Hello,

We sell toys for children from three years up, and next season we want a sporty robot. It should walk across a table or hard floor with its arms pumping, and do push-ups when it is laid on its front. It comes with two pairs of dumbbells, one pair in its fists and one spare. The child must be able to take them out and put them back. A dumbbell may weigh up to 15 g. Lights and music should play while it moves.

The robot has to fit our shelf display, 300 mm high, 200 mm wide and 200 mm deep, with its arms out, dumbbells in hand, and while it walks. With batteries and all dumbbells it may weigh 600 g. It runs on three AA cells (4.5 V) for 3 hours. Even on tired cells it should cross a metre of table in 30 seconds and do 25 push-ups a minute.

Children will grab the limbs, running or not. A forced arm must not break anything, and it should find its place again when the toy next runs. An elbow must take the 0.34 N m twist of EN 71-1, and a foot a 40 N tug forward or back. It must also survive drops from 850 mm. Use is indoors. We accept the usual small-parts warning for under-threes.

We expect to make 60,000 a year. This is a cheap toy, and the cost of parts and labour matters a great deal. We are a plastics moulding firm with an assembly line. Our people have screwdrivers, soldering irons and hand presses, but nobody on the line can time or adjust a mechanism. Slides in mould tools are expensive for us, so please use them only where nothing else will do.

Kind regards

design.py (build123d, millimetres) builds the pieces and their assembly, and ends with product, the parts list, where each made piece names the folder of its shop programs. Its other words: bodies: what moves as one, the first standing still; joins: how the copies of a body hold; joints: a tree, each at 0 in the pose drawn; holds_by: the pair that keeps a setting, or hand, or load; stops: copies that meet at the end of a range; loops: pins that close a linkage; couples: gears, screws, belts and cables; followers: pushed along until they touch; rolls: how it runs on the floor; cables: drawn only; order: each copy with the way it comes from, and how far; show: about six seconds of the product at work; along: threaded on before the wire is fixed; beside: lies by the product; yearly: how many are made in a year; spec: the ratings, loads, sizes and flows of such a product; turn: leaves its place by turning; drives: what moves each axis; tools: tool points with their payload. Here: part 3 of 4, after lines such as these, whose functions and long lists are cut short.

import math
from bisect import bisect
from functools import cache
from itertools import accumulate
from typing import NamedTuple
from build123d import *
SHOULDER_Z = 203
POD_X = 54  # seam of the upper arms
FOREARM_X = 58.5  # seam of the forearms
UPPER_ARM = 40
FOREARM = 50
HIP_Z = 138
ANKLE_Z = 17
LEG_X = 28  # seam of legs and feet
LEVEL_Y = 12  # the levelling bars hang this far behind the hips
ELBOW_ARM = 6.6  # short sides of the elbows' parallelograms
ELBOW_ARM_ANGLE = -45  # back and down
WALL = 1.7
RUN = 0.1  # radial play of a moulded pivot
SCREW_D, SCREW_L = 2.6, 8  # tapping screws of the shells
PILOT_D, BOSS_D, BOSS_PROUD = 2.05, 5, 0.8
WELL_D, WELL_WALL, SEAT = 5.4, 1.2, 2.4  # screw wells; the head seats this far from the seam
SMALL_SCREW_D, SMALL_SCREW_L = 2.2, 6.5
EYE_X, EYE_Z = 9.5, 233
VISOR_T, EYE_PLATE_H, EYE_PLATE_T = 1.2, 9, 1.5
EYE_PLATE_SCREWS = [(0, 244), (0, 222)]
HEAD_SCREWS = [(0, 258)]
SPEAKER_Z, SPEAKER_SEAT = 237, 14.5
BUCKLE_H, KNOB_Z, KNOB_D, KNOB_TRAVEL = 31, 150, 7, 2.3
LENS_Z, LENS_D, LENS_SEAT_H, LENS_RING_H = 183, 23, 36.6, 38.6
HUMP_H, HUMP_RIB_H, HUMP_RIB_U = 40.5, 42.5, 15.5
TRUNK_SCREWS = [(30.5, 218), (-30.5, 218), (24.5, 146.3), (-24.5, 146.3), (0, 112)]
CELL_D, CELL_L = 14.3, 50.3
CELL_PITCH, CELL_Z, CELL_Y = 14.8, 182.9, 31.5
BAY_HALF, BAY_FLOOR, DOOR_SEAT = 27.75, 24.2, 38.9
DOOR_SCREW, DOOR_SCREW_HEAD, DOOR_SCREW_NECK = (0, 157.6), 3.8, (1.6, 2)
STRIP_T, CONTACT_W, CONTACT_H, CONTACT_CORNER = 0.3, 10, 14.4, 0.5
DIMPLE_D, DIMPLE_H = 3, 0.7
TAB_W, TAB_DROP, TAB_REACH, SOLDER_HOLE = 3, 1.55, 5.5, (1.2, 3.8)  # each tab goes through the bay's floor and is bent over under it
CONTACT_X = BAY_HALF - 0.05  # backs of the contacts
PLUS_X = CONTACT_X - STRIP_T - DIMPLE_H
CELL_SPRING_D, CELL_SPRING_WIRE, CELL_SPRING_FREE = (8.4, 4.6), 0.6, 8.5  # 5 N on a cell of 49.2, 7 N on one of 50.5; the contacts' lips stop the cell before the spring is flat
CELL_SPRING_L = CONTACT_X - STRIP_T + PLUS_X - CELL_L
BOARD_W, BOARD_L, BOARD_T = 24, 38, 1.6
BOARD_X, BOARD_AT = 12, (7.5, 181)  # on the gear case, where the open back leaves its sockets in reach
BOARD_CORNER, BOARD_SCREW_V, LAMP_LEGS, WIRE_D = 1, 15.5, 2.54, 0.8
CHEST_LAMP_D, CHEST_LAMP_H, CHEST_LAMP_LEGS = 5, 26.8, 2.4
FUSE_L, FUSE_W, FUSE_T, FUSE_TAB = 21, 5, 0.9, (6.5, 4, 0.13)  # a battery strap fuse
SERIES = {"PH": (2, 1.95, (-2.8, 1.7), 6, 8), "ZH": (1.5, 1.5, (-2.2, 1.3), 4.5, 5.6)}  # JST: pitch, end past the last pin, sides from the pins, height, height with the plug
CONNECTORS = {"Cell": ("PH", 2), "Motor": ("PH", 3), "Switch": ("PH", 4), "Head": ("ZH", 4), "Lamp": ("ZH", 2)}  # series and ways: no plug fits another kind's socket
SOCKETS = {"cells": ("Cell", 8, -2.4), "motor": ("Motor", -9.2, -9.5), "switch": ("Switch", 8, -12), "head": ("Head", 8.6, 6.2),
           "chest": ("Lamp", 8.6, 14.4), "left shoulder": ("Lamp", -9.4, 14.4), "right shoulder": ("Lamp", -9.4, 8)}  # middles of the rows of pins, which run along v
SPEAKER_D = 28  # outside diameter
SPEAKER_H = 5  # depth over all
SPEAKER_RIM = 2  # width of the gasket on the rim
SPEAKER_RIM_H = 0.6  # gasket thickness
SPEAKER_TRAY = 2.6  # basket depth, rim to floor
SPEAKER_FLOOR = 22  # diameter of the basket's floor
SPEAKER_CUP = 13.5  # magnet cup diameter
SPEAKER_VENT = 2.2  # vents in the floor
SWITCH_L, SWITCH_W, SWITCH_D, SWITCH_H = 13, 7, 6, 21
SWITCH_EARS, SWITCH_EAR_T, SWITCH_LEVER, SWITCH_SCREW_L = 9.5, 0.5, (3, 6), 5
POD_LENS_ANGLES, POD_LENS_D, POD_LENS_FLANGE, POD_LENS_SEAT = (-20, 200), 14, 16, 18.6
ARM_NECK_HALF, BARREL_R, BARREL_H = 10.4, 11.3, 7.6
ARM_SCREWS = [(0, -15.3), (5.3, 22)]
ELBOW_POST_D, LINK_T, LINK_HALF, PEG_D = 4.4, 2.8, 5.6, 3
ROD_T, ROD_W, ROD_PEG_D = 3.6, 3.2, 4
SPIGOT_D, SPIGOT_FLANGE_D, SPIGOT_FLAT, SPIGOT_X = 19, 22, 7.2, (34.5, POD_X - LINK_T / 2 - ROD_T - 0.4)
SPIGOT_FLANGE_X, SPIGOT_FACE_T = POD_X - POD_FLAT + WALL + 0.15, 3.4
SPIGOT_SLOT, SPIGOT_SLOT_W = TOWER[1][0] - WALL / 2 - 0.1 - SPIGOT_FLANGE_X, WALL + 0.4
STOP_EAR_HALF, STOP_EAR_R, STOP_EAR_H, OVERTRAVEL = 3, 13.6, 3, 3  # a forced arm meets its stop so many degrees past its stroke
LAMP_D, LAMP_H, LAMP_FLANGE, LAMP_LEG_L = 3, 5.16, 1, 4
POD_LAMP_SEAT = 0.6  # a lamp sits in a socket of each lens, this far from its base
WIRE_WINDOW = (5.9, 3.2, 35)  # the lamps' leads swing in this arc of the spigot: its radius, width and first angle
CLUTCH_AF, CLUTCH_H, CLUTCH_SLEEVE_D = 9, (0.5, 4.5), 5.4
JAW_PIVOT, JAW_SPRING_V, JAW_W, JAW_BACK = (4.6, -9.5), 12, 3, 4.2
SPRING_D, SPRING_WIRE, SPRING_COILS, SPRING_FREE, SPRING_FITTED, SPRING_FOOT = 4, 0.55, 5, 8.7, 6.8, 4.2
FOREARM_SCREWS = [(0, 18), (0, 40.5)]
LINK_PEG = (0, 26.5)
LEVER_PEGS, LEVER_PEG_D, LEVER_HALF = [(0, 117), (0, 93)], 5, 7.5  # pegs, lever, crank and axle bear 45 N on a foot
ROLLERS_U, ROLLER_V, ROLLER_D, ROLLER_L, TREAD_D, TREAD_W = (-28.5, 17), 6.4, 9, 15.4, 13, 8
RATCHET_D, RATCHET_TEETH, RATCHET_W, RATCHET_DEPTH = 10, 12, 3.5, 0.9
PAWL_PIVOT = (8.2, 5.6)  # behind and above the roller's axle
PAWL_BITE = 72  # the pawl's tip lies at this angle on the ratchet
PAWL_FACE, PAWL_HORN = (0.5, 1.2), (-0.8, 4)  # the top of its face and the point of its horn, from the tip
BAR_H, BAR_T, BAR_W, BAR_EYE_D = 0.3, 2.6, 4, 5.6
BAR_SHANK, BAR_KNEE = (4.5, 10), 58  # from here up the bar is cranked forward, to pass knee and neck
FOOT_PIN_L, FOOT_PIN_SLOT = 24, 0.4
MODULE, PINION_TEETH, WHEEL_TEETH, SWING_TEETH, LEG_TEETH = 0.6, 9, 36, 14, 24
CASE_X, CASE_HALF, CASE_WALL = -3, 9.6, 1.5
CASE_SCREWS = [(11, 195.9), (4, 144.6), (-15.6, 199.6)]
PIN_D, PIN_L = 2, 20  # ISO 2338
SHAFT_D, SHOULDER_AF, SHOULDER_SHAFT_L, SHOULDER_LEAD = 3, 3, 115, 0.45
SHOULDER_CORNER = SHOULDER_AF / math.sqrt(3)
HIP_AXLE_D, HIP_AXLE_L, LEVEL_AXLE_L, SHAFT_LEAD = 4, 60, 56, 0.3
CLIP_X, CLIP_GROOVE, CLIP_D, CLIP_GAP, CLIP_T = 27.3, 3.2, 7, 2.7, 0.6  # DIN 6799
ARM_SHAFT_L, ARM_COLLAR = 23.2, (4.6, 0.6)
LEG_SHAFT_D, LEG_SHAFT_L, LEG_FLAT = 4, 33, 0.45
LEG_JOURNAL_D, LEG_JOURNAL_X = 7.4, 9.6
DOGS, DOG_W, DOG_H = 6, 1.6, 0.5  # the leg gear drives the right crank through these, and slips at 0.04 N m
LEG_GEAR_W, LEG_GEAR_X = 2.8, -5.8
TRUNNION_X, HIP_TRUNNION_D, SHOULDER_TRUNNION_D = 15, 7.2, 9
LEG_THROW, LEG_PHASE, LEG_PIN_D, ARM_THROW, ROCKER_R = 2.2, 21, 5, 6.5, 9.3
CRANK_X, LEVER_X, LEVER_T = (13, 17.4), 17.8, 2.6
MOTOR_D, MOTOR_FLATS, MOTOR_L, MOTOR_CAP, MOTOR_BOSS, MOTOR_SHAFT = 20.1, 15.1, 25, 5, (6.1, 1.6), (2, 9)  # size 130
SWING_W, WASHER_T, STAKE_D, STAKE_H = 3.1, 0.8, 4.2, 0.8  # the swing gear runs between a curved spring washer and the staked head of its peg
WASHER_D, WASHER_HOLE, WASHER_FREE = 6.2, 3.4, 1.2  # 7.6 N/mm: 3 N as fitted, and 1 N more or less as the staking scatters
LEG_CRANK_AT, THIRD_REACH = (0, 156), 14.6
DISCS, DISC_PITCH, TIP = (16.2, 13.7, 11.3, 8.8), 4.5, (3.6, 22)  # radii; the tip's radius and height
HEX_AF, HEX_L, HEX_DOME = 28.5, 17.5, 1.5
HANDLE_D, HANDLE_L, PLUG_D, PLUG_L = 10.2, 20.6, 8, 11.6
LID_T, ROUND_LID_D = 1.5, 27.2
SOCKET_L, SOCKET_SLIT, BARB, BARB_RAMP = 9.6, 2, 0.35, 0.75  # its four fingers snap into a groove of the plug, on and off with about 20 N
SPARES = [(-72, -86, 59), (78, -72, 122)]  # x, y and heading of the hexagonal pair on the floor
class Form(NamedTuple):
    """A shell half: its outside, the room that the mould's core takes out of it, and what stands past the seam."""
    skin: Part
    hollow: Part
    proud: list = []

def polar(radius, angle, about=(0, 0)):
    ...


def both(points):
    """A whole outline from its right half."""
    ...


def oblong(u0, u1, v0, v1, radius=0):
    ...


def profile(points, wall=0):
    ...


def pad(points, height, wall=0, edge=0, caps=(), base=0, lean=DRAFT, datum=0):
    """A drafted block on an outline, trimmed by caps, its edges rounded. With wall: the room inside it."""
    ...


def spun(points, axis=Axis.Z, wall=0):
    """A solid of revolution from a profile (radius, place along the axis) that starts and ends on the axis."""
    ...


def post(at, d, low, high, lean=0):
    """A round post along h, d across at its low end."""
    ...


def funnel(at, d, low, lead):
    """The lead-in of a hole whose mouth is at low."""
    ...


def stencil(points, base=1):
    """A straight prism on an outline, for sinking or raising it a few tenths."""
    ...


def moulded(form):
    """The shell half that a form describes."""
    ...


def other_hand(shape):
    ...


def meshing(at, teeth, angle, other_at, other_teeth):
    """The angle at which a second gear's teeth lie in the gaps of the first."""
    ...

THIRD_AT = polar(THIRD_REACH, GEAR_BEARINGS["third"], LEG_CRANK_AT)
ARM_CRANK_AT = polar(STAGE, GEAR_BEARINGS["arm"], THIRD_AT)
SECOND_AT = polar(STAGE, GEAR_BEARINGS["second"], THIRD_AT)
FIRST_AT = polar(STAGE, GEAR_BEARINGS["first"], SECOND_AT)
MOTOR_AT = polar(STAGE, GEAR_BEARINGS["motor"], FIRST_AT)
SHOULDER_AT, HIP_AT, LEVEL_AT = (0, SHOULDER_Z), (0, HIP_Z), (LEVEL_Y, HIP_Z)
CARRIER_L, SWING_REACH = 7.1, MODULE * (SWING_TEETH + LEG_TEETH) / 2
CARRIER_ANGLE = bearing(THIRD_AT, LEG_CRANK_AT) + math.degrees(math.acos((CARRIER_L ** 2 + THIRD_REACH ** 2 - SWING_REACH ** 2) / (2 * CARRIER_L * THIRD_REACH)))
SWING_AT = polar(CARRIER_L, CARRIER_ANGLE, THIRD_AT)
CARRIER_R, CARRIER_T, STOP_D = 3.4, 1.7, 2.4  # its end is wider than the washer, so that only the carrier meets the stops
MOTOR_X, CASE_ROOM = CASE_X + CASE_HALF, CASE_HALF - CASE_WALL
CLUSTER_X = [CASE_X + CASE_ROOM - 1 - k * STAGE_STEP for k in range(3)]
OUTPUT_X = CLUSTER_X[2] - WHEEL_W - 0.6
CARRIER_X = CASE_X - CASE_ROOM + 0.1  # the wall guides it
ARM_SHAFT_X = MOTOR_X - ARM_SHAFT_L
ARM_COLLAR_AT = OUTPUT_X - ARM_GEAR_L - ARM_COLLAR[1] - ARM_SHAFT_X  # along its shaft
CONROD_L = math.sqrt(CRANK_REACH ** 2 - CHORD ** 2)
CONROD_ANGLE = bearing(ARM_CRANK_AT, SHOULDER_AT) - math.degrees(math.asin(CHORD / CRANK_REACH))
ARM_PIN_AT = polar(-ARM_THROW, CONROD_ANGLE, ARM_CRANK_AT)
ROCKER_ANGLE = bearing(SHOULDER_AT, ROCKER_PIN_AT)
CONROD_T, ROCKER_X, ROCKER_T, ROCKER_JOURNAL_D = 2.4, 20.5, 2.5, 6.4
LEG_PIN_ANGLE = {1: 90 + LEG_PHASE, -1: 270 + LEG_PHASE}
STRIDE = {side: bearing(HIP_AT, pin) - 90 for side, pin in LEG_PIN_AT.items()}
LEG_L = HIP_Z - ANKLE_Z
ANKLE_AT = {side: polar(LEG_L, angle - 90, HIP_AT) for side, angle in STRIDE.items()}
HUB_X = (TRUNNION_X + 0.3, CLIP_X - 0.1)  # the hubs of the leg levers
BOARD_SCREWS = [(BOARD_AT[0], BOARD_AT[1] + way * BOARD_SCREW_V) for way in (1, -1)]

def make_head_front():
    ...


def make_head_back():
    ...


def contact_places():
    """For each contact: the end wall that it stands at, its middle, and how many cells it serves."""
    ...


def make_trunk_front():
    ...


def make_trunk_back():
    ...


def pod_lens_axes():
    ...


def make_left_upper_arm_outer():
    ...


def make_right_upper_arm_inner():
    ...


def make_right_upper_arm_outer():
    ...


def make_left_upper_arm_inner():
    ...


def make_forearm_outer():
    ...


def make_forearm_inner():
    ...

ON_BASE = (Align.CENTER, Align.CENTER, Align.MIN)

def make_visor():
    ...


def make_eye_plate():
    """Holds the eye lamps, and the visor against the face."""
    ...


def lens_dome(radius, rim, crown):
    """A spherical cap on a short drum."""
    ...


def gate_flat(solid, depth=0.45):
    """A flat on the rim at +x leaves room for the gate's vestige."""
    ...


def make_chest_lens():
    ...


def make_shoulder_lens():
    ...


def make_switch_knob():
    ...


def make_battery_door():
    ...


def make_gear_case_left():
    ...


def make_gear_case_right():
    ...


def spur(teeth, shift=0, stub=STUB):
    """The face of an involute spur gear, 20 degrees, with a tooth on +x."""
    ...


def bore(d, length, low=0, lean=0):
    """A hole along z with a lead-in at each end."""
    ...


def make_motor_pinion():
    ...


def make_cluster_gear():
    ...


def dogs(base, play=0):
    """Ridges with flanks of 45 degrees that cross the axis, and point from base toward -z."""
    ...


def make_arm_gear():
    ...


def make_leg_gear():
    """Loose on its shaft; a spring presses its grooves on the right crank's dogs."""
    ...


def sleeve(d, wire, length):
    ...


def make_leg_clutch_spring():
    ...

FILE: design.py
def make_swing_gear():
    with BuildPart() as gear:
        extrude(spur(SWING_TEETH, stub=0), SWING_W, dir=(0, 0, 1))
        add([bore(PEG_D + 0.1, SWING_W), post((0, 0), STAKE_D + 0.5, SWING_W - STAKE_H - 0.1, SWING_W)], mode=Mode.SUBTRACT)
    return gear.part


def gear_carrier(staked):
    neck = CARRIER_T + WASHER_T + SWING_W - STAKE_H - 0.05
    with BuildPart() as carrier:
        with BuildSketch():
            SlotCenterPoint((CARRIER_L / 2, 0), (CARRIER_L, 0), 2 * CARRIER_R)
        extrude(amount=CARRIER_T)
        add(post((0, 0), 4, CARRIER_T, CARRIER_T + 0.25))
        add(post((CARRIER_L, 0), PEG_D, CARRIER_T, neck))
        add(post((CARRIER_L, 0), STAKE_D, neck, neck + STAKE_H) if staked else post((CARRIER_L, 0), PEG_D, neck, neck + STAKE_H * (STAKE_D / PEG_D) ** 2))
        chamfer(carrier.edges().group_by(Axis.Z)[-1], 0.3)
        add(post((0, 0), PIN_D + 0.1, 0, 3), mode=Mode.SUBTRACT)
    return carrier.part


def make_gear_carrier():
    return gear_carrier(staked=True)


def steel_pin(d, length, lead=SHAFT_LEAD):
    with BuildPart() as pin:
        Cylinder(d / 2, length, align=ON_BASE)
        chamfer(pin.edges().filter_by(GeomType.CIRCLE), lead)
    return pin.part


def make_arm_crank_shaft():
    """The arm gear is pressed up to its collar."""
    d, thick = ARM_COLLAR
    with BuildPart() as shaft:
        add(steel_pin(SHAFT_D, ARM_SHAFT_L))
        add(post((0, 0), d, ARM_COLLAR_AT, ARM_COLLAR_AT + thick))
    return shaft.part


def leg_shaft_flats():
    """For each end: the way that its flat faces along x, and where it starts and ends. They face apart, and set the cranks 180 degrees apart."""
    long = LEG_SHAFT_L / 2 - LEG_JOURNAL_X + DOG_H
    return [(-1, 0, long), (1, LEG_SHAFT_L - long, LEG_SHAFT_L)]


def make_leg_crank_shaft():
    r = LEG_SHAFT_D / 2
    with BuildPart() as shaft:
        add(steel_pin(LEG_SHAFT_D, LEG_SHAFT_L))
        for way, low, high in leg_shaft_flats():
            with Locations((way * r, 0, low)):
                Box(2 * LEG_FLAT, LEG_SHAFT_D, high - low, align=ON_BASE, mode=Mode.SUBTRACT)
    return shaft.part


def clip_grooves():
    return [(low := HIP_AXLE_L / 2 + way * (CLIP_X + CLIP_T / 2) - CLIP_T / 2 - 0.025, low + CLIP_T + 0.05) for way in (-1, 1)]


def make_hip_axle():
    with BuildPart() as axle:
        add(steel_pin(HIP_AXLE_D, HIP_AXLE_L))
        add([post((0, 0), HIP_AXLE_D + 1, *span) - post((0, 0), CLIP_GROOVE, *span) for span in clip_grooves()], mode=Mode.SUBTRACT)
    return axle.part


def make_levelling_axle():
    return steel_pin(SHAFT_D, LEVEL_AXLE_L)


def hexagon(across_flats, rotation=0):
    return [polar(across_flats / math.sqrt(3), rotation + 60 * k) for k in range(6)]


def make_shoulder_shaft():
    with BuildPart() as shaft:
        with BuildSketch():
            RegularPolygon(SHOULDER_AF / 2, 6, major_radius=False)
        extrude(amount=SHOULDER_SHAFT_L)
        add(steel_pin(2 * SHOULDER_CORNER + 0.04, SHOULDER_SHAFT_L, SHOULDER_LEAD + 0.02), mode=Mode.INTERSECT)
    return shaft.part


def make_arm_crank():
    length = CRANK_X[1] - CRANK_X[0]
    with BuildPart() as crank:
        with BuildSketch():
            with BuildLine():
                CenterArc((0, 0), 3.8, 0, 360)
                CenterArc((ARM_THROW, 0), 2.8, 0, 360)
            make_hull()
        extrude(amount=2.6)
        add(post((0, 0), 6.6, 2.6 - length, 0))
        add(post((ARM_THROW, 0), PEG_D, 2.6, 2.6 + CONROD_T + 0.5))
        chamfer(crank.edges().group_by(Axis.Z)[-1], 0.3)
        add([post((0, 0), SHAFT_D - 0.08, 2.6 - length, 2.6 - CRANK_X[1] - ARM_SHAFT_X), funnel((0, 0), SHAFT_D - 0.08, 2.6 - length, 0.3)], mode=Mode.SUBTRACT)  # the shaft's end stops on the floor
    return crank.part


def make_leg_crank():
    """Its journal runs in the gear case; the shaft's end stops on the floor of its D-shaped socket."""
    length, end, floor = CRANK_X[1] - CRANK_X[0], LEG_JOURNAL_X - CRANK_X[0], LEG_SHAFT_L / 2 - CRANK_X[0]
    tip = length + LEVER_T + 0.9
    with BuildPart() as crank:
        add([post((0, 0), 2 * LEG_THROW + LEG_PIN_D + 0.6, 0, length, 1), post((LEG_THROW, 0), LEG_PIN_D, length, tip), post((0, 0), LEG_JOURNAL_D, end, 0)])
        rims = crank.edges().group_by(Axis.Z)
        chamfer(rims[0] + rims[-1], 0.3)
        add(dogs(end) & post((0, 0), LEG_JOURNAL_D - 0.8, end - 1, end))
        with BuildSketch(Plane.XY.offset(floor)):
            Circle(LEG_SHAFT_D / 2 - 0.03)
            with Locations((LEG_SHAFT_D / 2, 0)):
                Rectangle(2 * LEG_FLAT + 0.06, LEG_SHAFT_D, mode=Mode.SUBTRACT)
        extrude(amount=end - DOG_H - floor, mode=Mode.SUBTRACT)
        add([post((0, 0), LEG_SHAFT_D + 0.4, end - DOG_H, end), post((0, 0), LEG_SHAFT_D + 0.4, end, end + 0.8, 45), post((LEG_THROW, 0), 2, length + 0.5, tip, -0.6)], mode=Mode.SUBTRACT)
    return crank.part


def make_connecting_rod():
    with BuildPart() as conrod:
        with BuildSketch():
            with Locations((CONROD_L / 2, 0)):
                Rectangle(CONROD_L, 4)
            with Locations((0, 0), (CONROD_L, 0)):
                Circle(3.1)
                Circle(PEG_D / 2 + RUN, mode=Mode.SUBTRACT)
        extrude(amount=CONROD_T)
    return conrod.part

def make_shoulder_rocker():
    shoulder, journal = ROCKER_X - TRUNNION_X - 0.2, ROCKER_X + CASE_X - CASE_ROOM - 0.1
    with BuildPart() as rocker:
        with BuildSketch():
            with BuildLine():
                CenterArc((0, 0), 4.2, 0, 360)
                CenterArc((ROCKER_R, 0), 2.8, 0, 360)
            make_hull()
        extrude(amount=-ROCKER_T)
        add([post((0, 0), 8, 0, shoulder, 1), post((0, 0), ROCKER_JOURNAL_D, shoulder, journal, 0.6), post((ROCKER_R, 0), PEG_D, 0, CONROD_T + 0.6)])
        chamfer(rocker.edges().group_by(Axis.Z)[-1], 0.3)
        seat = hexagon(SHOULDER_AF + 0.04, -ROCKER_ANGLE)  # the shaft slides through
        add([stencil(seat, -5), pad(seat, journal + 1, base=3, lean=-0.6, datum=3), funnel((0, 0), SHOULDER_AF, -ROCKER_T, 0.7)], mode=Mode.SUBTRACT)
    return rocker.part


# ---------------------------------------------------------------- shoulders and elbows
def spigot_room():
    return post((0, 0), SPIGOT_D - 2.2, SPIGOT_X[0] - SPIGOT_FLANGE_X, SPIGOT_X[1] - SPIGOT_FLANGE_X - SPIGOT_FACE_T, 0.7)


def spigot_slot(way):
    """The trunk's wall lies in these slots, which flare at both ends to find it."""
    half = [(4.4, SPIGOT_SLOT_W / 2), (6.4, SPIGOT_SLOT_W / 2 + 0.6), (SPIGOT_D / 2, SPIGOT_SLOT_W / 2 + 0.6)]
    outline = both([*half, *((u, -h) for u, h in half[::-1])])
    return Solid.extrude(Plane((0, way * SPIGOT_FLAT, SPIGOT_SLOT), x_dir=(1, 0, 0), z_dir=(0, way, 0)) * profile(outline), (0, way * SPIGOT_D, 0))


def make_shoulder_spigot():
    """Stands still in the trunk: the pod turns on it, and the elbow rod hangs on it."""
    near, far = (x - SPIGOT_FLANGE_X for x in SPIGOT_X)
    with BuildPart() as spigot:
        add([post((0, 0), SPIGOT_D - 0.15, near, 0, -0.6), post((0, 0), SPIGOT_FLANGE_D, 0, 1.4), post((0, 0), SPIGOT_D + 0.4, 1.4, far, 1)])
        add(pad(oblong(-STOP_EAR_HALF, STOP_EAR_HALF, -STOP_EAR_R, 0), STOP_EAR_H, lean=0.6))
        add(spigot_room(), mode=Mode.SUBTRACT)
        holes = [polar(ELBOW_ARM, ELBOW_ARM_ANGLE), polar(ELBOW_ARM, 180 - ELBOW_ARM_ANGLE)]
        add([post((0, 0), CLUTCH_SLEEVE_D + 2 * RUN, 0, 20), *(post(p, ROD_PEG_D + 0.15, 0, 20) for p in holes)], mode=Mode.SUBTRACT)
        radius, width, angle = WIRE_WINDOW
        with BuildSketch():
            SlotArc(Edge.make_circle(radius, start_angle=angle, end_angle=180 - angle), width)
        extrude(amount=far, mode=Mode.SUBTRACT)
        add([spigot_slot(1), spigot_slot(-1)], mode=Mode.SUBTRACT)
    return spigot.part


def make_clutch_hub():
    """The shaft's end stops on the floor of its socket. Any of the six ways on is right: the pod clicks into step at the first stroke."""
    low, high = CLUTCH_H
    mouth, floor = SPIGOT_X[1] - SPIGOT_FACE_T - POD_X - low, SHOULDER_SHAFT_L / 2 - POD_X - low + 0.2
    with BuildPart() as hub:
        with BuildSketch():
            RegularPolygon(CLUTCH_AF / 2, 6, major_radius=False, rotation=30)
        extrude(amount=high - low + 0.3)
        add([post((0, 0), CLUTCH_AF + 6, -1, 0), post((0, 0), CLUTCH_SLEEVE_D - 0.15, mouth, -1, -0.6)])
        chamfer(hub.edges().group_by(Axis.Z)[0], 0.3)
        seat = hexagon(SHOULDER_AF - 0.03, 30)
        add([pad(seat, floor, base=mouth, lean=0), pad(seat, floor - 7, base=mouth, lean=1, datum=floor - 7), funnel((0, 0), SHOULDER_AF, mouth, 0.55)], mode=Mode.SUBTRACT)
    return hub.part


def make_clutch_jaw():
    flat, corner, thick = CLUTCH_AF / 2, CLUTCH_AF / 2 / math.sqrt(3), CLUTCH_H[1] - CLUTCH_H[0]
    knee, end = corner + (flat - SPRING_FOOT + JAW_W) * math.sqrt(3), JAW_SPRING_V + 2.5
    with BuildPart() as jaw:
        with BuildSketch():
            add(profile([(flat, JAW_PIVOT[1]), (flat + JAW_W, JAW_PIVOT[1]), (flat + JAW_BACK, -corner, 6), (flat + JAW_BACK, corner + 1.4, 3), (SPRING_FOOT, knee + 1.2, 0.5), (SPRING_FOOT, end, 0.5), (SPRING_FOOT - JAW_W, end, 0.5), (SPRING_FOOT - JAW_W, knee, 2), (flat, corner + 0.3)]))
            with Locations(JAW_PIVOT):
                Circle(3)
                Circle(PEG_D / 2 + 0.05, mode=Mode.SUBTRACT)
        extrude(amount=thick / 2, both=True)
        add(Solid.make_cone(1.4, 1.1, 1.8, Plane((SPRING_FOOT, JAW_SPRING_V, 0), x_dir=(0, 0, -1), z_dir=(1, 0, 0))))  # the spring's pip
    return jaw.part


def make_clutch_spring():
    return sleeve(SPRING_D, SPRING_WIRE, SPRING_FITTED)


def make_elbow_link():
    """Its rim shows as the narrow strip in the elbow. The forearm lies along +y."""
    with BuildPart() as link:
        with BuildSketch():
            Circle(BARREL_R - 0.2)
            add(profile(both([(LINK_HALF, 0), (LINK_HALF, FOREARM_SCREWS[0][1] + 3), (3.2, LINK_PEG[1] + 3.4, 2)])))
            for at, d in (((0, 0), ELBOW_POST_D + 2 * RUN), (polar(ELBOW_ARM, 270 + ELBOW_ARM_ANGLE), ROD_PEG_D + 0.15), (FOREARM_SCREWS[0], BOSS_D + 0.25), (LINK_PEG, PEG_D + 0.18)):
                with Locations(at):
                    Circle(d / 2, mode=Mode.SUBTRACT)
        extrude(amount=LINK_T / 2, both=True)
    return link.part


def make_elbow_rod():
    """Die-cast: with the arm at a stop it carries eleven times the force on the fist, and bears 40 N there."""
    with BuildPart() as bar:
        with BuildSketch():
            with Locations((UPPER_ARM / 2, 0)):
                Rectangle(UPPER_ARM, ROD_W)
            with Locations((0, 0), (UPPER_ARM, 0)):
                Circle(ROD_PEG_D / 2 + 0.6)
        extrude(amount=ROD_T, taper=0.6)
        add([post((0, 0), ROD_PEG_D, -3, 0), post((UPPER_ARM, 0), ROD_PEG_D, ROD_T, ROD_T + LINK_T)])
        ends = bar.edges().group_by(Axis.Z)
        chamfer(ends[0] + ends[-1], 0.3)
    return bar.part


# ---------------------------------------------------------------- hips and feet
def make_leg_lever():
    """Turns about its origin; the slot for the crank pin lies toward +y."""
    reach, tail = LEG_CRANK_AT[1] - HIP_Z, LEVER_PEGS[-1][1] - HIP_Z
    with BuildPart() as lever:
        with BuildSketch():
            add(profile(both([(5, tail - 5, 4), (LEVER_HALF, tail + 16), (LEVER_HALF, 3), (LEG_PIN_D / 2 + 3.2, reach + LEG_THROW + LEG_PIN_D / 2 + 3.3, 5)])))
            with Locations((0, reach)):
                SlotCenterToCenter(2 * LEG_THROW + 0.6, LEG_PIN_D + 0.15, rotation=90, mode=Mode.SUBTRACT)
            with Locations((0, LEVER_PEGS[0][1] - HIP_Z)):
                Circle(LEVER_PEG_D / 2 + 0.04, mode=Mode.SUBTRACT)
            with Locations((0, tail)):
                SlotCenterToCenter(0.5, LEVER_PEG_D + 0.08, rotation=90, mode=Mode.SUBTRACT)
        extrude(amount=LEVER_T)
        add([post((0, 0), HIP_AXLE_D + 3, HUB_X[0] - LEVER_X, 0), post((0, 0), HIP_AXLE_D + 3.2, LEVER_T, HUB_X[1] - LEVER_X, 1)])
        add(bore(HIP_AXLE_D + 0.1, HUB_X[1] - HUB_X[0], HUB_X[0] - LEVER_X, 0.55), mode=Mode.SUBTRACT)
    return lever.part


def make_right_levelling_bar():
    """Hangs from its origin toward -y; its hub reaches toward the gearbox, along +z."""
    (front, back), knee, shin = (u - LEVEL_Y for u in BAR_SHANK), BAR_KNEE - HIP_Z, 10 - LEG_L
    with BuildPart() as bar:
        with BuildSketch():
            add(profile([(-1.6, 2), (front, -3.5, 4), (front, knee), (-BAR_W / 2, shin), (-BAR_W / 2, -LEG_L), (BAR_W / 2, -LEG_L), (BAR_W / 2, shin), (back, knee), (back, -3.2), (0, -2)]))
            with Locations((0, 0), (0, -LEG_L)):
                Circle(BAR_EYE_D / 2)
        extrude(amount=BAR_T)
        length = LEG_X - BAR_H - HUB_X[0]
        add(post((0, 0), BAR_EYE_D - 0.1, BAR_T, length, 0.7))
        add([bore(SHAFT_D + 0.08, length, lean=0.55), post((0, -LEG_L), PEG_D + 0.1, 0, BAR_T)], mode=Mode.SUBTRACT)
    return bar.part


def make_left_levelling_bar():
    return other_hand(make_right_levelling_bar())


def make_foot_roller():
    step, root = 360 / RATCHET_TEETH, RATCHET_D / 2 - RATCHET_DEPTH
    with BuildPart() as roller:
        with BuildSketch():
            Polygon(*(polar(r, PAWL_BITE + 7 + k * step) for k in range(RATCHET_TEETH) for r in (root, RATCHET_D / 2)), align=None)
        extrude(amount=RATCHET_W)
        add([post((0, 0), ROLLER_D, -TREAD_W - 0.2, 0), post((0, 0), 5, RATCHET_W - ROLLER_L, -TREAD_W - 0.2, -1)])
        add(bore(PIN_D + 0.15, ROLLER_L, RATCHET_W - ROLLER_L), mode=Mode.SUBTRACT)
    return roller.part


def make_tread():
    with BuildPart() as tread:
        Cylinder(TREAD_D / 2, TREAD_W)
        fillet(tread.edges().filter_by(GeomType.CIRCLE), 0.6)
        Cylinder(ROLLER_D / 2 - 0.11, TREAD_W, mode=Mode.SUBTRACT)
    return tread.part


def make_pawl():
    """Falls by its weight into the roller's ratchet. When the toy is upturned, its horn meets the foot's roof."""
    tip = Vector(*polar(RATCHET_D / 2 - RATCHET_DEPTH + 0.25, PAWL_BITE)) - Vector(*PAWL_PIVOT)
    with BuildPart() as pawl:
        with BuildSketch():
            Polygon((0.3, -1.2), (0, 1.6), *((tip.X + u, tip.Y + v) for u, v in (PAWL_HORN, PAWL_FACE)), (tip.X, tip.Y), align=None)
            Circle(2.1)
        extrude(amount=RATCHET_W - 0.4)
        add(post((0, 0), 3.9, RATCHET_W - 0.4 - ROLLER_L, 0, -0.6))
        add(bore(PIN_D + 0.15, ROLLER_L, RATCHET_W - 0.4 - ROLLER_L), mode=Mode.SUBTRACT)
    return pawl.part


# ---------------------------------------------------------------- dumbbells
def stepped_weight_body():
    round_r, edges, start = 2.45, [], None
    for k, radius in enumerate(DISCS):
        top = (k + 1) * DISC_PITCH
        centre = (radius - round_r, top - round_r)
        drop = DISC_PITCH - round_r - 0.2 * (k > 0)  # the ledges slope, as draft for the mould's jaws
        low = (centre[0] + math.sqrt(round_r ** 2 - drop ** 2), centre[1] - drop)
        edges += [Edge.make_line(start or (0, 0), low), Edge.make_three_point_arc(low, polar(round_r, 0, centre), start := polar(round_r, 82, centre))]
    r, high = TIP
    edges += [*Wire.make_polygon([start, (r + 0.05, top + 0.3), (r, high - 0.5)], close=False).edges(), Edge.make_three_point_arc((r, high - 0.5), polar(0.5, 45, (r - 0.5, high - 0.5)), (r - 0.5, high)),
              *Wire.make_polygon([(r - 0.5, high), (0, high), (0, 0)], close=False).edges()]
    return Solid.revolve(Plane.XZ * Face(Wire(edges)), 360, Axis.Z)


def stepped_weight_room():
    steps = [post((0, 0), min(2 * radius - 4.6, ROUND_LID_D - 1), 0, (k + 1) * DISC_PITCH - 1.5, 1) for k, radius in enumerate(DISCS)]
    return Part() + [post((0, 0), ROUND_LID_D + 0.1, -0.5, LID_T), *steps, post((0, 0), 2 * TIP[0] - 2.6, 0, TIP[1] - 1.5, 1)]


def make_stepped_weight():
    return moulded(Form(stepped_weight_body(), stepped_weight_room()))


@cache
def hex_weight_form():
    def cup(wall):
        return pad(hexagon(HEX_AF), HEX_L + 1, wall, 0.8, [lens_dome(HEX_AF * 0.6, HEX_L - HEX_DOME - wall + 1, HEX_L - wall + 1).moved(Pos(0, 0, -1))], lean=0.7)

    return Form(cup(0), cup(WALL + 0.1) + pad(hexagon(HEX_AF - 2.4), LID_T, base=-0.5, lean=0))


def make_hex_weight():
    return moulded(hex_weight_form())


def socket_bore():
    return spun([(0, 0), (PLUG_D / 2 + 0.55, 0), (PLUG_D / 2 + 0.15, 0.4), (PLUG_D / 2 + 0.07, SOCKET_L - 1.7), (PLUG_D / 2 - BARB + 0.02, SOCKET_L - 0.6), (PLUG_D / 2 - BARB + 0.01, SOCKET_L), (0, SOCKET_L)])


def weight_lid(outline, flat):
    """Closes a weight, and snaps on the handle's plug with its slit socket."""
    with BuildPart() as lid:
        extrude(outline, LID_T, dir=(0, 0, 1))  # its edge is glued into the weight
        add(post((0, 0), PLUG_D + 2.7, LID_T, SOCKET_L, 2))
        add(socket_bore(), mode=Mode.SUBTRACT)
        slit = pad(oblong(-PLUG_D, PLUG_D, -SOCKET_SLIT / 2, SOCKET_SLIT / 2), SOCKET_L + 1, base=LID_T, lean=-1, datum=LID_T)
        add([slit, slit.rotate(Axis.Z, 90)], mode=Mode.SUBTRACT)
    return gate_flat(lid.part, flat)


def make_round_lid():
    return weight_lid(Face(Wire.make_circle(ROUND_LID_D / 2)), 0.45)


def make_hex_lid():
    return weight_lid(profile(hexagon(HEX_AF - 2.5)), 0.9)


def make_dumbbell_handle():
    """A tube along x, with a grooved plug at each end."""
    shoulder, r = HANDLE_L / 2, PLUG_D / 2
    catch, end = shoulder + SOCKET_L, shoulder + PLUG_L
    with BuildPart() as handle:
        with BuildSketch():
            half = [(shoulder, HANDLE_D / 2), (shoulder, r + 0.08), (catch - 1.9, r), (catch - 0.8, r - BARB), (catch, r - BARB), (catch + BARB_RAMP, r), (end - 0.9, r), (end, r - 0.45), (end, r - 1.4)]
            Polygon(*half, (0, r - 1.6), *((-x, y) for x, y in half[::-1]), align=None)
        revolve(axis=Axis.X)
    return handle.part


# ---------------------------------------------------------------- contacts and board
def dimple_places(cells):
    return [((k - (cells - 1) / 2) * CELL_PITCH, CELL_Y - BAY_FLOOR) for k in range(cells)]


def contact_half_width(cells):
    return (CONTACT_W + (cells - 1) * CELL_PITCH) / 2


def flat_tab():
    """The length of a tab before it is bent over, and how far along it the solder hole lies."""
    long = TAB_DROP - STRIP_T + math.pi / 2 * 1.5 * STRIP_T + TAB_REACH - 2 * STRIP_T
    return long, long - TAB_REACH + SOLDER_HOLE[1]


def contact(cells, bent=True):
    """A plate with a dimple for each cell, which meets its plus or centres its spring; y runs up from the bay's floor."""
    half, (long, hole), thin = contact_half_width(cells), flat_tab(), STRIP_T
    with BuildPart() as strip:
        with BuildSketch():
            add(profile(oblong(-half, half, 0, CONTACT_H, CONTACT_CORNER)))
            add(profile(oblong(-TAB_W / 2, TAB_W / 2, thin - TAB_DROP if bent else -long, 1)))
        extrude(amount=thin)
        add([post(p, DIMPLE_D + 2 * DIMPLE_H, thin, thin + DIMPLE_H, 45) for p in dimple_places(cells)])
        add([post(p, DIMPLE_D + 2 * DIMPLE_H, 0, DIMPLE_H, 45) for p in dimple_places(cells)], mode=Mode.SUBTRACT)
        if bent:
            with BuildSketch(Plane.YZ):
                with Locations((thin - TAB_DROP, 2 * thin)):
                    Circle(2 * thin)
                    Circle(thin, mode=Mode.SUBTRACT)
                    Rectangle(1, 1, align=Align.MAX, mode=Mode.INTERSECT)
                with Locations((-TAB_DROP, TAB_REACH)):
                    Rectangle(thin, TAB_REACH - 2 * thin, align=Align.MAX)
            extrude(amount=TAB_W / 2, both=True)
        if cells == 1:
            with Locations(Pos(0, -TAB_DROP, SOLDER_HOLE[1]) * Rot(90, 0, 0) if bent else Pos(0, -hole)):
                Cylinder(SOLDER_HOLE[0] / 2, 1, mode=Mode.SUBTRACT)
    return strip.part


def make_end_contact():
    return contact(1)


def make_bridge_contact():
    return contact(2)


def pin_places(kind):
    series, ways = CONNECTORS[kind]
    return [(0, (k - (ways - 1) / 2) * SERIES[series][0]) for k in range(ways)]


def make_board():
    with BuildPart() as board:
        with BuildSketch():
            RectangleRounded(BOARD_W, BOARD_L, BOARD_CORNER)
            with Locations((0, BOARD_SCREW_V), (0, -BOARD_SCREW_V)):
                Circle(SMALL_SCREW_D / 2 + 0.1, mode=Mode.SUBTRACT)
            with Locations(*((u, v + along) for kind, u, v in SOCKETS.values() for _, along in pin_places(kind))):
                Circle(0.37, mode=Mode.SUBTRACT)
        extrude(amount=BOARD_T)
    return board.part


# ---------------------------------------------------------------- bought parts
def tapping_screw(d, length, head_d, head_h):
    with BuildPart() as screw:
        with BuildSketch(Plane.XZ):
            Polygon((0, -length), (0.09 * d, -length), (d / 2, 0.8 * d - length), (d / 2, 0), (head_d / 2, 0), (head_d / 2, 0.58 * head_h), (head_d / 3, head_h), (0, head_h), align=None)
        revolve(axis=Axis.Z)
        with Locations((0, 0, head_h)), PolarLocations(0, 2, angular_range=180):
            Box(d, 0.25 * d, head_h, mode=Mode.SUBTRACT)  # cross recess
    return screw.part


def make_screw():
    return tapping_screw(SCREW_D, SCREW_L, 4.9, 2.16)


def make_small_screw():
    return tapping_screw(SMALL_SCREW_D, SMALL_SCREW_L, 4.2, 1.83)


def make_switch_screw():
    return tapping_screw(SMALL_SCREW_D, SWITCH_SCREW_L, 4.2, 1.83)


def make_door_screw():
    """Countersunk. It is run once through the door's narrow hole; then its neck turns there, and it stays in the door."""
    r, (neck_d, neck_l) = SMALL_SCREW_D / 2, DOOR_SCREW_NECK
    with BuildPart() as screw:
        with BuildSketch(Plane.XZ):
            Polygon((0, -SCREW_L), (0.2, -SCREW_L), (r, 1.6 - SCREW_L), (r, -neck_l), (neck_d / 2, -neck_l), (neck_d / 2, (neck_d - DOOR_SCREW_HEAD) / 2), (DOOR_SCREW_HEAD / 2, 0), (0, 0), align=None)
        revolve(axis=Axis.Z)
        with PolarLocations(0, 2, angular_range=180):
            Box(2, 0.5, 1.2, mode=Mode.SUBTRACT)  # cross recess
    return screw.part


def make_cell_fuse():
    """A flat chip along +x, with a nickel tab on each face."""
    long, wide, thick = FUSE_TAB
    start = (Align.MIN, Align.CENTER, Align.MIN)
    with BuildPart() as fuse:
        with Locations((long, 0, 0)):
            Box(FUSE_L - 2 * long, FUSE_W, FUSE_T, align=start)
        with Locations((0, 0, 0), (FUSE_L - long, 0, FUSE_T - thick)):
            Box(long, wide, thick, align=start)
    return fuse.part


def make_pin(length=PIN_L):
    return steel_pin(PIN_D, length, 0.2)


def make_curved_washer():
    with BuildPart() as washer:
        Cylinder(WASHER_D / 2, WASHER_T, align=ON_BASE)
        Cylinder(WASHER_HOLE / 2, WASHER_T, align=ON_BASE, mode=Mode.SUBTRACT)
    return washer.part


def make_axle_clip():
    with BuildPart() as clip:
        with BuildSketch():
            Circle(CLIP_D / 2)
            Circle(CLIP_GROOVE / 2, mode=Mode.SUBTRACT)
            Rectangle(CLIP_D, CLIP_GAP, align=(Align.MIN, Align.CENTER), mode=Mode.SUBTRACT)
        extrude(amount=CLIP_T)
    return clip.part


def make_cell_spring():
    base, tip = (d / 2 for d in CELL_SPRING_D)
    with BuildPart() as spring:
        with BuildSketch(Plane.XZ):
            Polygon((base, 0), (tip, CELL_SPRING_L), (tip - CELL_SPRING_WIRE, CELL_SPRING_L), (base - CELL_SPRING_WIRE, 0), align=None)
        revolve(axis=Axis.Z)
    return spring.part


def plug_body(kind, tight=0):
    """What of a plug lies in its socket, with the rib that keys it. The row of pins runs along y."""
    _, end, (near, far), high, _ = SERIES[CONNECTORS[kind][0]]
    half = pin_places(kind)[-1][1] + end - 0.5 + tight
    return pad(oblong(-far + 0.5, -near - 0.5, -half, half), high, base=1.5, lean=0) + pad(oblong(-near - 0.5, -near, -0.6, 0.6), high, base=2.5, lean=0)


def make_socket(kind):
    _, end, (near, far), high, _ = SERIES[CONNECTORS[kind][0]]
    half = pin_places(kind)[-1][1] + end
    with BuildPart() as socket:
        add(pad(oblong(-far, -near, -half, half), high, lean=0))
        add(plug_body(kind), mode=Mode.SUBTRACT)
        add([post(p, 0.5, -BOARD_T - 1.2, 0) for p in pin_places(kind)])
    return socket.part


def make_plug(kind):
    _, end, (near, far), high, top = SERIES[CONNECTORS[kind][0]]
    half = pin_places(kind)[-1][1] + end
    with BuildPart() as plug:
        add([plug_body(kind, 0.02), pad(oblong(-far + 0.5, -near - 0.5, -half, half), top, base=high, lean=0)])
    return plug.part


def make_cell():
    with BuildPart() as cell:
        Cylinder(CELL_D / 2, CELL_L - 1.2, align=ON_BASE)
        chamfer(cell.edges().filter_by(GeomType.CIRCLE), 0.4)
        Cylinder(2.55, CELL_L, align=ON_BASE)
    return cell.part


def lamp(d, high, legs=LAMP_LEG_L):
    with BuildPart() as led:
        add(spun([(0, 0), (d / 2, 0), (d / 2, high, d / 2 * 0.95), (0, high)]))
        Cylinder(d / 2 + 0.4, LAMP_FLANGE, align=ON_BASE)
        with GridLocations(LAMP_LEGS, 1, 2, 1):
            Box(0.5, 0.5, legs, align=(Align.CENTER, Align.CENTER, Align.MAX))
    return led.part


def make_lamp():
    return lamp(LAMP_D, LAMP_H)


def make_chest_lamp():
    return lamp(CHEST_LAMP_D, 8.6, CHEST_LAMP_LEGS)


def make_motor():
    boss_d, boss_h = MOTOR_BOSS
    with BuildPart() as motor:
        for grow, top, length in ((0, 0, MOTOR_L - MOTOR_CAP), (-1, MOTOR_CAP - MOTOR_L, MOTOR_CAP)):  # the can, then its end cap
            with BuildSketch(Plane.XY.offset(top)):
                Circle((MOTOR_D + grow) / 2)
                Rectangle(MOTOR_D + 1, MOTOR_FLATS + grow, mode=Mode.INTERSECT)
            extrude(amount=-length)
        fillet(motor.faces().sort_by(Axis.Z)[-1].edges(), 0.9)
        add([post((0, 0), boss_d, 0, boss_h), post((0, 0), boss_d, -MOTOR_L - 1.5, -MOTOR_L)])
        add(post((0, 0), MOTOR_SHAFT[0] + 0.04, -boss_h - 1, boss_h), mode=Mode.SUBTRACT)
        with Locations((-MOTOR_D * 0.33, 0, -MOTOR_L), (MOTOR_D * 0.33, 0, -MOTOR_L)):
            Box(0.4, 2, 3, align=(Align.CENTER, Align.CENTER, Align.MAX))  # terminals
    return motor.part


def make_motor_shaft():
    with BuildPart() as shaft:
        add(post((0, 0), MOTOR_SHAFT[0], -MOTOR_BOSS[1] - 0.9, MOTOR_SHAFT[1]))
        chamfer(shaft.edges().group_by(Axis.Z)[-1], 0.2)
    return shaft.part


def make_speaker_basket():
    a, b, g = SPEAKER_D / 2 - SPEAKER_RIM - 0.8, SPEAKER_FLOOR / 2, -SPEAKER_RIM_H
    with BuildPart() as basket:
        with BuildSketch(Plane.XZ):  # 0.5 mm sheet, pressed to a tray with a flat rim
            with BuildLine():
                Polyline((0, -SPEAKER_TRAY), (b, -SPEAKER_TRAY), (a, g), (SPEAKER_D / 2, g), (SPEAKER_D / 2, g - 0.5), (a + 0.5, g - 0.5), (b + 0.4, -SPEAKER_TRAY - 0.5), (0, -SPEAKER_TRAY - 0.5), close=True)
            make_face()
        revolve(axis=Axis.Z)
        with PolarLocations((SPEAKER_CUP + SPEAKER_FLOOR) / 4, 6):
            Cylinder(SPEAKER_VENT / 2, 100, mode=Mode.SUBTRACT)
        with Locations((0, 0, -SPEAKER_H)):
            Cylinder(SPEAKER_CUP / 2, SPEAKER_H - SPEAKER_TRAY, align=(Align.CENTER, Align.CENTER, Align.MIN))  # the magnet in its cup
        fillet(basket.edges().group_by(Axis.Z)[0], 0.5)
    return basket.part


def make_speaker_cone():
    a, g, c = SPEAKER_D / 2 - SPEAKER_RIM, -SPEAKER_RIM_H, SPEAKER_CUP * 0.36
    roll, low = 0.07 * SPEAKER_D, -SPEAKER_TRAY + 0.6
    with BuildPart() as cone:
        with BuildSketch(Plane.XZ):  # rim, roll, cone and dome: one curve drawn twice, 0.25 mm apart
            with BuildLine():
                for up in (0, 0.25):
                    Line((a - 0.02, g + up), (a - 0.8, g + up))
                    ThreePointArc((a - 0.8, g + up), (a - 0.8 - roll / 2, g + up + 0.1 * roll), (a - 0.8 - roll, g + up))
                    Line((a - 0.8 - roll, g + up), (c, low + up))
                    ThreePointArc((c, low + up), (c / 2, low + up + 0.19 * c), (0, low + up + 0.25 * c))
                Line((a - 0.02, g), (a - 0.02, g + 0.25))
                Line((0, low + 0.25 * c), (0, low + 0.25 * c + 0.25))
            make_face()
        revolve(axis=Axis.Z)
    return cone.part


def make_speaker_gasket():
    with BuildPart() as gasket:
        Cylinder(SPEAKER_D / 2, SPEAKER_RIM_H, align=(Align.CENTER, Align.CENTER, Align.MAX))
        Cylinder(SPEAKER_D / 2 - SPEAKER_RIM, SPEAKER_RIM_H, align=(Align.CENTER, Align.CENTER, Align.MAX), mode=Mode.SUBTRACT)
    return gasket.part


def make_speaker_terminals():
    wide = (SPEAKER_FLOOR - SPEAKER_CUP) / 2 - 0.6
    with BuildPart() as terminals:
        with Locations((0, -(SPEAKER_FLOOR + SPEAKER_CUP) / 4, -SPEAKER_TRAY - 0.5)):
            Box(SPEAKER_CUP * 0.38, wide, 0.6, align=(Align.CENTER, Align.CENTER, Align.MAX))
        with Locations((-SPEAKER_CUP * 0.1, -(SPEAKER_FLOOR + SPEAKER_CUP) / 4, -SPEAKER_TRAY - 1.1), (SPEAKER_CUP * 0.1, -(SPEAKER_FLOOR + SPEAKER_CUP) / 4, -SPEAKER_TRAY - 1.1)):
            Cylinder(min(wide, SPEAKER_CUP * 0.2) * 0.4, 0.2, align=(Align.CENTER, Align.CENTER, Align.MAX))  # solder
    return terminals.part


def make_switch():
    """Two poles, three positions, with ears; its face is at z = 0."""
    lever = SWITCH_LEVER[0]
    with BuildPart() as switch:
        Box(SWITCH_W, SWITCH_L, SWITCH_D, align=(Align.CENTER, Align.CENTER, Align.MAX))
        with BuildSketch():
            SlotCenterToCenter(2 * SWITCH_EARS, SWITCH_W - 2, rotation=90)
            with Locations((0, SWITCH_EARS), (0, -SWITCH_EARS)):
                Circle(SMALL_SCREW_D / 2 + 0.1, mode=Mode.SUBTRACT)
        extrude(amount=-SWITCH_EAR_T)
        Box(lever + 0.1, lever + 2 * KNOB_TRAVEL, 4, mode=Mode.SUBTRACT)
        with Locations((0, 0, -3)):
            Box(lever + 2.1, lever + 2 * KNOB_TRAVEL + 2, 2, mode=Mode.SUBTRACT)
        with Locations((0, 0, -SWITCH_D)), GridLocations(3, 2.8, 2, 4):
            Box(0.4, 0.8, 2.4, align=(Align.CENTER, Align.CENTER, Align.MAX))  # tags
    return switch.part


def make_switch_slider():
    side, length = SWITCH_LEVER
    with BuildPart() as slider:
        with Locations((0, 0, -2.1)):
            Box(side, side, length + 2.1, align=ON_BASE)
        with Locations((0, 0, -3)):
            Box(side + 2, side + 2, 1.9)
    return slider.part


# ---------------------------------------------------------------- places
def across(x, at=(0, 0), angle=0, way=1):
    """A place whose z runs along way * x, and whose x points at that angle from +y toward +z."""
    return Plane((x, *at), x_dir=(0, *polar(1, angle)), z_dir=(way, 0, 0)).location


def upright(x, at=(0, 0), way=1, turn=0):
    """The place of a piece that is drawn with v up and h along way * x."""
    return across(x, at, turn + 180 * (way < 0), way)


def forward(x, y, way):
    """The place of a piece that is drawn with v forward and h along way * x."""
    return across(x, (y, SHOULDER_Z), 90 * way, way)


def on_leg(side, way):
    return upright(side * LEG_X, HIP_AT, way, STRIDE[side]) * Pos(0, -HIP_Z)


def on_foot(side, way):
    return upright(side * LEG_X, (ANKLE_AT[side][0], ANKLE_AT[side][1] - ANKLE_Z), way)


def in_foot(side, u, v):
    return ANKLE_AT[side][0] + u, ANKLE_AT[side][1] - ANKLE_Z + v


def sockets_of(kind):
    return [BOARD * Pos(u, v, BOARD_T) for k, u, v in SOCKETS.values() if k == kind]


def screws_in(place, wells, way=1):
    return [place * Pos(way * u, v, SEAT) for u, v in wells]


FRONT, BACK, OVER = Plane.XZ.location, Plane((0, 0, 0), x_dir=(-1, 0, 0), z_dir=(0, 1, 0)).location, Rot(180, 0, 0)
SPEAKER = BACK * Pos(0, SPEAKER_Z, SPEAKER_SEAT)
SIDES = (1, -1)  # left, right
TAB_Y = BAY_FLOOR - TAB_DROP - STRIP_T
FUSE = Plane((PLUS_X, TAB_Y, CELL_Z + CELL_PITCH), x_dir=(-1, 0, 0), z_dir=(0, -1, 0)).location  # on the tab of the plus contact
CELL_ROWS = [((CELL_Y, CELL_Z + row * CELL_PITCH), way) for row, way in ((1, 1), (0, -1), (-1, 1))]  # each cell's axis, and the way that its plus points
BOARD = across(BOARD_X, BOARD_AT)
POD_LENSES = [forward(side * POD_X, 0, 1) * Plane(axis.direction * (POD_LENS_SEAT - 1.1), x_dir=(0, 0, side), z_dir=axis.direction).location for side in SIDES for axis in pod_lens_axes()]
POD_LAMPS = [place * Pos(0, 0, POD_LAMP_SEAT - LAMP_FLANGE) * Rot(0, 0, turn) for place, turn in zip(POD_LENSES, (90, 90, -90, -90))]
GRIP_Y = -UPPER_ARM - FOREARM
ROD_AT = polar(ELBOW_ARM, ELBOW_ARM_ANGLE, SHOULDER_AT)
ROLLERS = [(side, in_foot(side, u, ROLLER_V)) for side in SIDES for u in ROLLERS_U]
PAWLS = [(side, (y + PAWL_PIVOT[0], z + PAWL_PIVOT[1])) for side, (y, z) in ROLLERS]
JAWS = [forward(side * POD_X, 0, side) * Pos(0, 0, sum(CLUTCH_H) / 2) * Rot(0, turn, 0) for side in SIDES for turn in (0, 180)]
HELD = [Pos(side * FOREARM_X, GRIP_Y, SHOULDER_Z) for side in SIDES]
LYING = [Pos(x, y, HEX_AF / 2) * Rot(0, 0, heading - 90) * Rot(90, 0, 0) for x, y, heading in SPARES]
ENDS = [Rot(turn, 0, 0) * Pos(0, 0, HANDLE_L / 2) for turn in (0, 180)]
SWING_ANGLE = meshing(LEG_CRANK_AT, LEG_TEETH, LEG_PIN_ANGLE[-1], SWING_AT, SWING_TEETH)
THIRD_ANGLE = meshing(SWING_AT, SWING_TEETH, SWING_ANGLE, THIRD_AT, PINION_TEETH)
SECOND_ANGLE = meshing(THIRD_AT, WHEEL_TEETH, THIRD_ANGLE, SECOND_AT, PINION_TEETH)
FIRST_ANGLE = meshing(SECOND_AT, WHEEL_TEETH, SECOND_ANGLE, FIRST_AT, PINION_TEETH)
CLUSTERS = list(zip(CLUSTER_X, (FIRST_AT, SECOND_AT, THIRD_AT), (FIRST_ANGLE, SECOND_ANGLE, THIRD_ANGLE)))

if __name__ == "__main__":
    screw, small_screw, pin, led, shoulder_lens = make_screw(), make_small_screw(), make_pin(), make_lamp(), make_shoulder_lens()
    forearm_outer, forearm_inner, handle = make_forearm_outer(), make_forearm_inner(), make_dumbbell_handle()
    cluster_gear, leg_crank, lever, clip, foot_pin, cell_spring = make_cluster_gear(), make_leg_crank(), make_leg_lever(), make_axle_clip(), make_pin(FOOT_PIN_L), make_cell_spring()
    spigot, clutch_hub, jaw, spring, elbow_link, elbow_rod = make_shoulder_spigot(), make_clutch_hub(), make_clutch_jaw(), make_clutch_spring(), make_elbow_link(), make_elbow_rod()
    roller, tread, pawl, cell, contacts = make_foot_roller(), make_tread(), make_pawl(), make_cell(), {1: make_end_contact(), 2: make_bridge_contact()}
    stepped_weight, round_lid, hex_weight, hex_lid = make_stepped_weight(), make_round_lid(), make_hex_weight(), make_hex_lid()
    at_wall = [(Plane((side * CONTACT_X, BAY_FLOOR, v), x_dir=(0, 0, side), z_dir=(-side, 0, 0)).location, cells) for side, v, cells in contact_places()]
    assembly = Compound(children=[
        FRONT * make_trunk_front(),  # Trunk front-1
        BACK * make_trunk_back(),  # Trunk back-1
        *[place * screw for place in screws_in(BACK, TRUNK_SCREWS)],  # Trunk screw
        FRONT * Pos(0, LENS_Z, LENS_SEAT_H) * make_chest_lens(),  # Chest lens-1
        FRONT * Pos(0, KNOB_Z, BUCKLE_H - WALL - 1.3) * make_switch_knob(),  # Switch knob-1
        FRONT * Pos(0, KNOB_Z, SWITCH_H) * make_switch(),  # Switch-1
        FRONT * Pos(0, KNOB_Z, SWITCH_H) * make_switch_slider(),  # Switch slider-1
        *[FRONT * Pos(0, KNOB_Z + s * SWITCH_EARS, SWITCH_H - SWITCH_EAR_T) * OVER * make_switch_screw() for s in SIDES],  # Switch screw
        FRONT * Pos(0, LENS_Z, CHEST_LAMP_H) * make_chest_lamp(),  # Chest lamp-1
        BOARD * make_board(),  # Board-1
        *[across(BOARD_X + BOARD_T, at) * small_screw for at in BOARD_SCREWS],  # Board screw
        *[place * make_socket("Cell") for place in sockets_of("Cell")],  # Cell socket
        *[place * make_plug("Cell") for place in sockets_of("Cell")],  # Cell plug
        *[place * make_socket("Motor") for place in sockets_of("Motor")],  # Motor socket
        *[place * make_plug("Motor") for place in sockets_of("Motor")],  # Motor plug
        *[place * make_socket("Switch") for place in sockets_of("Switch")],  # Switch socket
        *[place * make_plug("Switch") for place in sockets_of("Switch")],  # Switch plug
        *[place * make_socket("Head") for place in sockets_of("Head")],  # Head socket
        *[place * make_plug("Head") for place in sockets_of("Head")],  # Head plug
        *[place * make_socket("Lamp") for place in sockets_of("Lamp")],  # Lamp socket
        *[place * make_plug("Lamp") for place in sockets_of("Lamp")],  # Lamp plug
        *[place * contacts[1] for place, cells in at_wall if cells == 1],  # End contact
        *[place * contacts[2] for place, cells in at_wall if cells == 2],  # Bridge contact
        *[across(-way * (CONTACT_X - STRIP_T), at, 0, way) * cell_spring for at, way in CELL_ROWS],  # Cell spring
        FUSE * make_cell_fuse(),  # Cell fuse-1
        *[across(way * (PLUS_X - CELL_L), at, 0, way) * cell for at, way in CELL_ROWS],  # Cell
        BACK * make_battery_door(),  # Battery door-1
        BACK * Pos(*DOOR_SCREW, HUMP_H) * make_door_screw(),  # Door screw-1
        FRONT * make_head_front(),  # Head front-1
        BACK * make_head_back(),  # Head back-1
        *[place * screw for place in screws_in(BACK, HEAD_SCREWS)],  # Head screw
        FRONT * make_visor(),  # Visor-1
        FRONT * Pos(0, EYE_Z, EYE_PLATE_H - EYE_PLATE_T) * make_eye_plate(),  # Eye plate-1
        *[FRONT * Pos(*at, EYE_PLATE_H - EYE_PLATE_T) * OVER * small_screw for at in EYE_PLATE_SCREWS],  # Eye plate screw
        *[FRONT * Pos(side * EYE_X, EYE_Z, EYE_PLATE_H - EYE_PLATE_T + 5) * led for side in SIDES],  # Eye lamp
        SPEAKER * make_speaker_basket(),  # Speaker basket-1
        SPEAKER * make_speaker_cone(),  # Speaker cone-1
        SPEAKER * make_speaker_gasket(),  # Speaker gasket-1
        SPEAKER * make_speaker_terminals(),  # Speaker terminals-1
        upright(CASE_X) * make_gear_case_left(),  # Gear case left-1
        upright(CASE_X, way=-1) * make_gear_case_right(),  # Gear case right-1
        *[place * screw for place in screws_in(upright(CASE_X, way=-1), CASE_SCREWS, -1)],  # Case screw
        across(MOTOR_X, MOTOR_AT, 90, -1) * make_motor(),  # Motor-1
        across(MOTOR_X, MOTOR_AT, 90, -1) * make_motor_shaft(),  # Motor shaft-1
        across(CLUSTER_X[0] + 0.7, MOTOR_AT, meshing(FIRST_AT, WHEEL_TEETH, FIRST_ANGLE, MOTOR_AT, PINION_TEETH), -1) * make_motor_pinion(),  # Motor pinion-1
        *[across(x, at, angle, -1) * cluster_gear for x, at, angle in CLUSTERS],  # Cluster gear
        *[across(CASE_X - PIN_L / 2, at) * pin for _, at, _ in CLUSTERS],  # Gear pin
        across(OUTPUT_X, ARM_CRANK_AT, meshing(THIRD_AT, PINION_TEETH, THIRD_ANGLE, ARM_CRANK_AT, WHEEL_TEETH), -1) * make_arm_gear(),  # Arm gear-1
        across(ARM_SHAFT_X, ARM_CRANK_AT) * make_arm_crank_shaft(),  # Arm crank shaft-1
        across(2.6 - CRANK_X[1], ARM_CRANK_AT, CONROD_ANGLE + 180, -1) * make_arm_crank(),  # Arm crank-1
        across(-LEVER_X, ARM_PIN_AT, CONROD_ANGLE, -1) * make_connecting_rod(),  # Connecting rod-1
        across(-ROCKER_X, SHOULDER_AT, ROCKER_ANGLE) * make_shoulder_rocker(),  # Shoulder rocker-1
        across(-SHOULDER_SHAFT_L / 2, SHOULDER_AT) * make_shoulder_shaft(),  # Shoulder shaft-1
        across(CARRIER_X, THIRD_AT, CARRIER_ANGLE) * make_gear_carrier(),  # Gear carrier-1
        across(CARRIER_X + CARRIER_T, SWING_AT) * make_curved_washer(),  # Drag washer-1
        across(CARRIER_X + CARRIER_T + WASHER_T, SWING_AT, SWING_ANGLE) * make_swing_gear(),  # Swing gear-1
        across(LEG_GEAR_X, LEG_CRANK_AT, LEG_PIN_ANGLE[-1], -1) * make_leg_gear(),  # Leg gear-1
        across(LEG_GEAR_X, LEG_CRANK_AT) * make_leg_clutch_spring(),  # Leg clutch spring-1
        across(-LEG_SHAFT_L / 2, LEG_CRANK_AT, LEG_PIN_ANGLE[1]) * make_leg_crank_shaft(),  # Leg crank shaft-1
        *[across(side * CRANK_X[0], LEG_CRANK_AT, LEG_PIN_ANGLE[side], side) * leg_crank for side in SIDES],  # Leg crank
        across(-HIP_AXLE_L / 2, HIP_AT) * make_hip_axle(),  # Hip axle-1
        *[across(side * CLIP_X, HIP_AT, 0, side) * clip for side in SIDES],  # Axle clip
        across(-LEVEL_AXLE_L / 2, LEVEL_AT) * make_levelling_axle(),  # Levelling axle-1
        forward(POD_X, 0, 1) * make_left_upper_arm_outer(),  # Left upper arm outer-1
        forward(POD_X, 0, -1) * make_left_upper_arm_inner(),  # Left upper arm inner-1
        forward(-POD_X, 0, -1) * make_right_upper_arm_outer(),  # Right upper arm outer-1
        forward(-POD_X, 0, 1) * make_right_upper_arm_inner(),  # Right upper arm inner-1
        *[place * screw for side in SIDES for place in screws_in(forward(side * POD_X, 0, -side), ARM_SCREWS, -side)],  # Upper arm screw
        *[place * shoulder_lens for place in POD_LENSES],  # Shoulder lens
        *[upright(side * SPIGOT_FLANGE_X, SHOULDER_AT, side) * spigot for side in SIDES],  # Shoulder spigot
        *[place * led for place in POD_LAMPS],  # Shoulder lamp
        *[forward(side * (POD_X + CLUTCH_H[0] - 0.2), 0, side) * clutch_hub for side in SIDES],  # Clutch hub
        *[place * jaw for place in JAWS],  # Clutch jaw
        *[place * Pos(SPRING_FOOT, JAW_SPRING_V) * Rot(0, 90, 0) * spring for place in JAWS],  # Clutch spring
        *[across(side * (SPIGOT_X[1] + 0.2), ROD_AT, 180, side) * elbow_rod for side in SIDES],  # Elbow rod
        *[forward(side * POD_X, -UPPER_ARM, 1) * elbow_link for side in SIDES],  # Elbow link
        *[forward(side * FOREARM_X, -UPPER_ARM, side) * forearm_outer for side in SIDES],  # Forearm outer
        *[forward(side * FOREARM_X, -UPPER_ARM, -side) * forearm_inner for side in SIDES],  # Forearm inner
        *[forward(side * FOREARM_X, -UPPER_ARM, -side) * Pos(*at, h) * screw for side in SIDES for at, h in zip(FOREARM_SCREWS, (FOREARM_X - POD_X + LINK_T / 2 + 1.5, SEAT))],  # Forearm screw
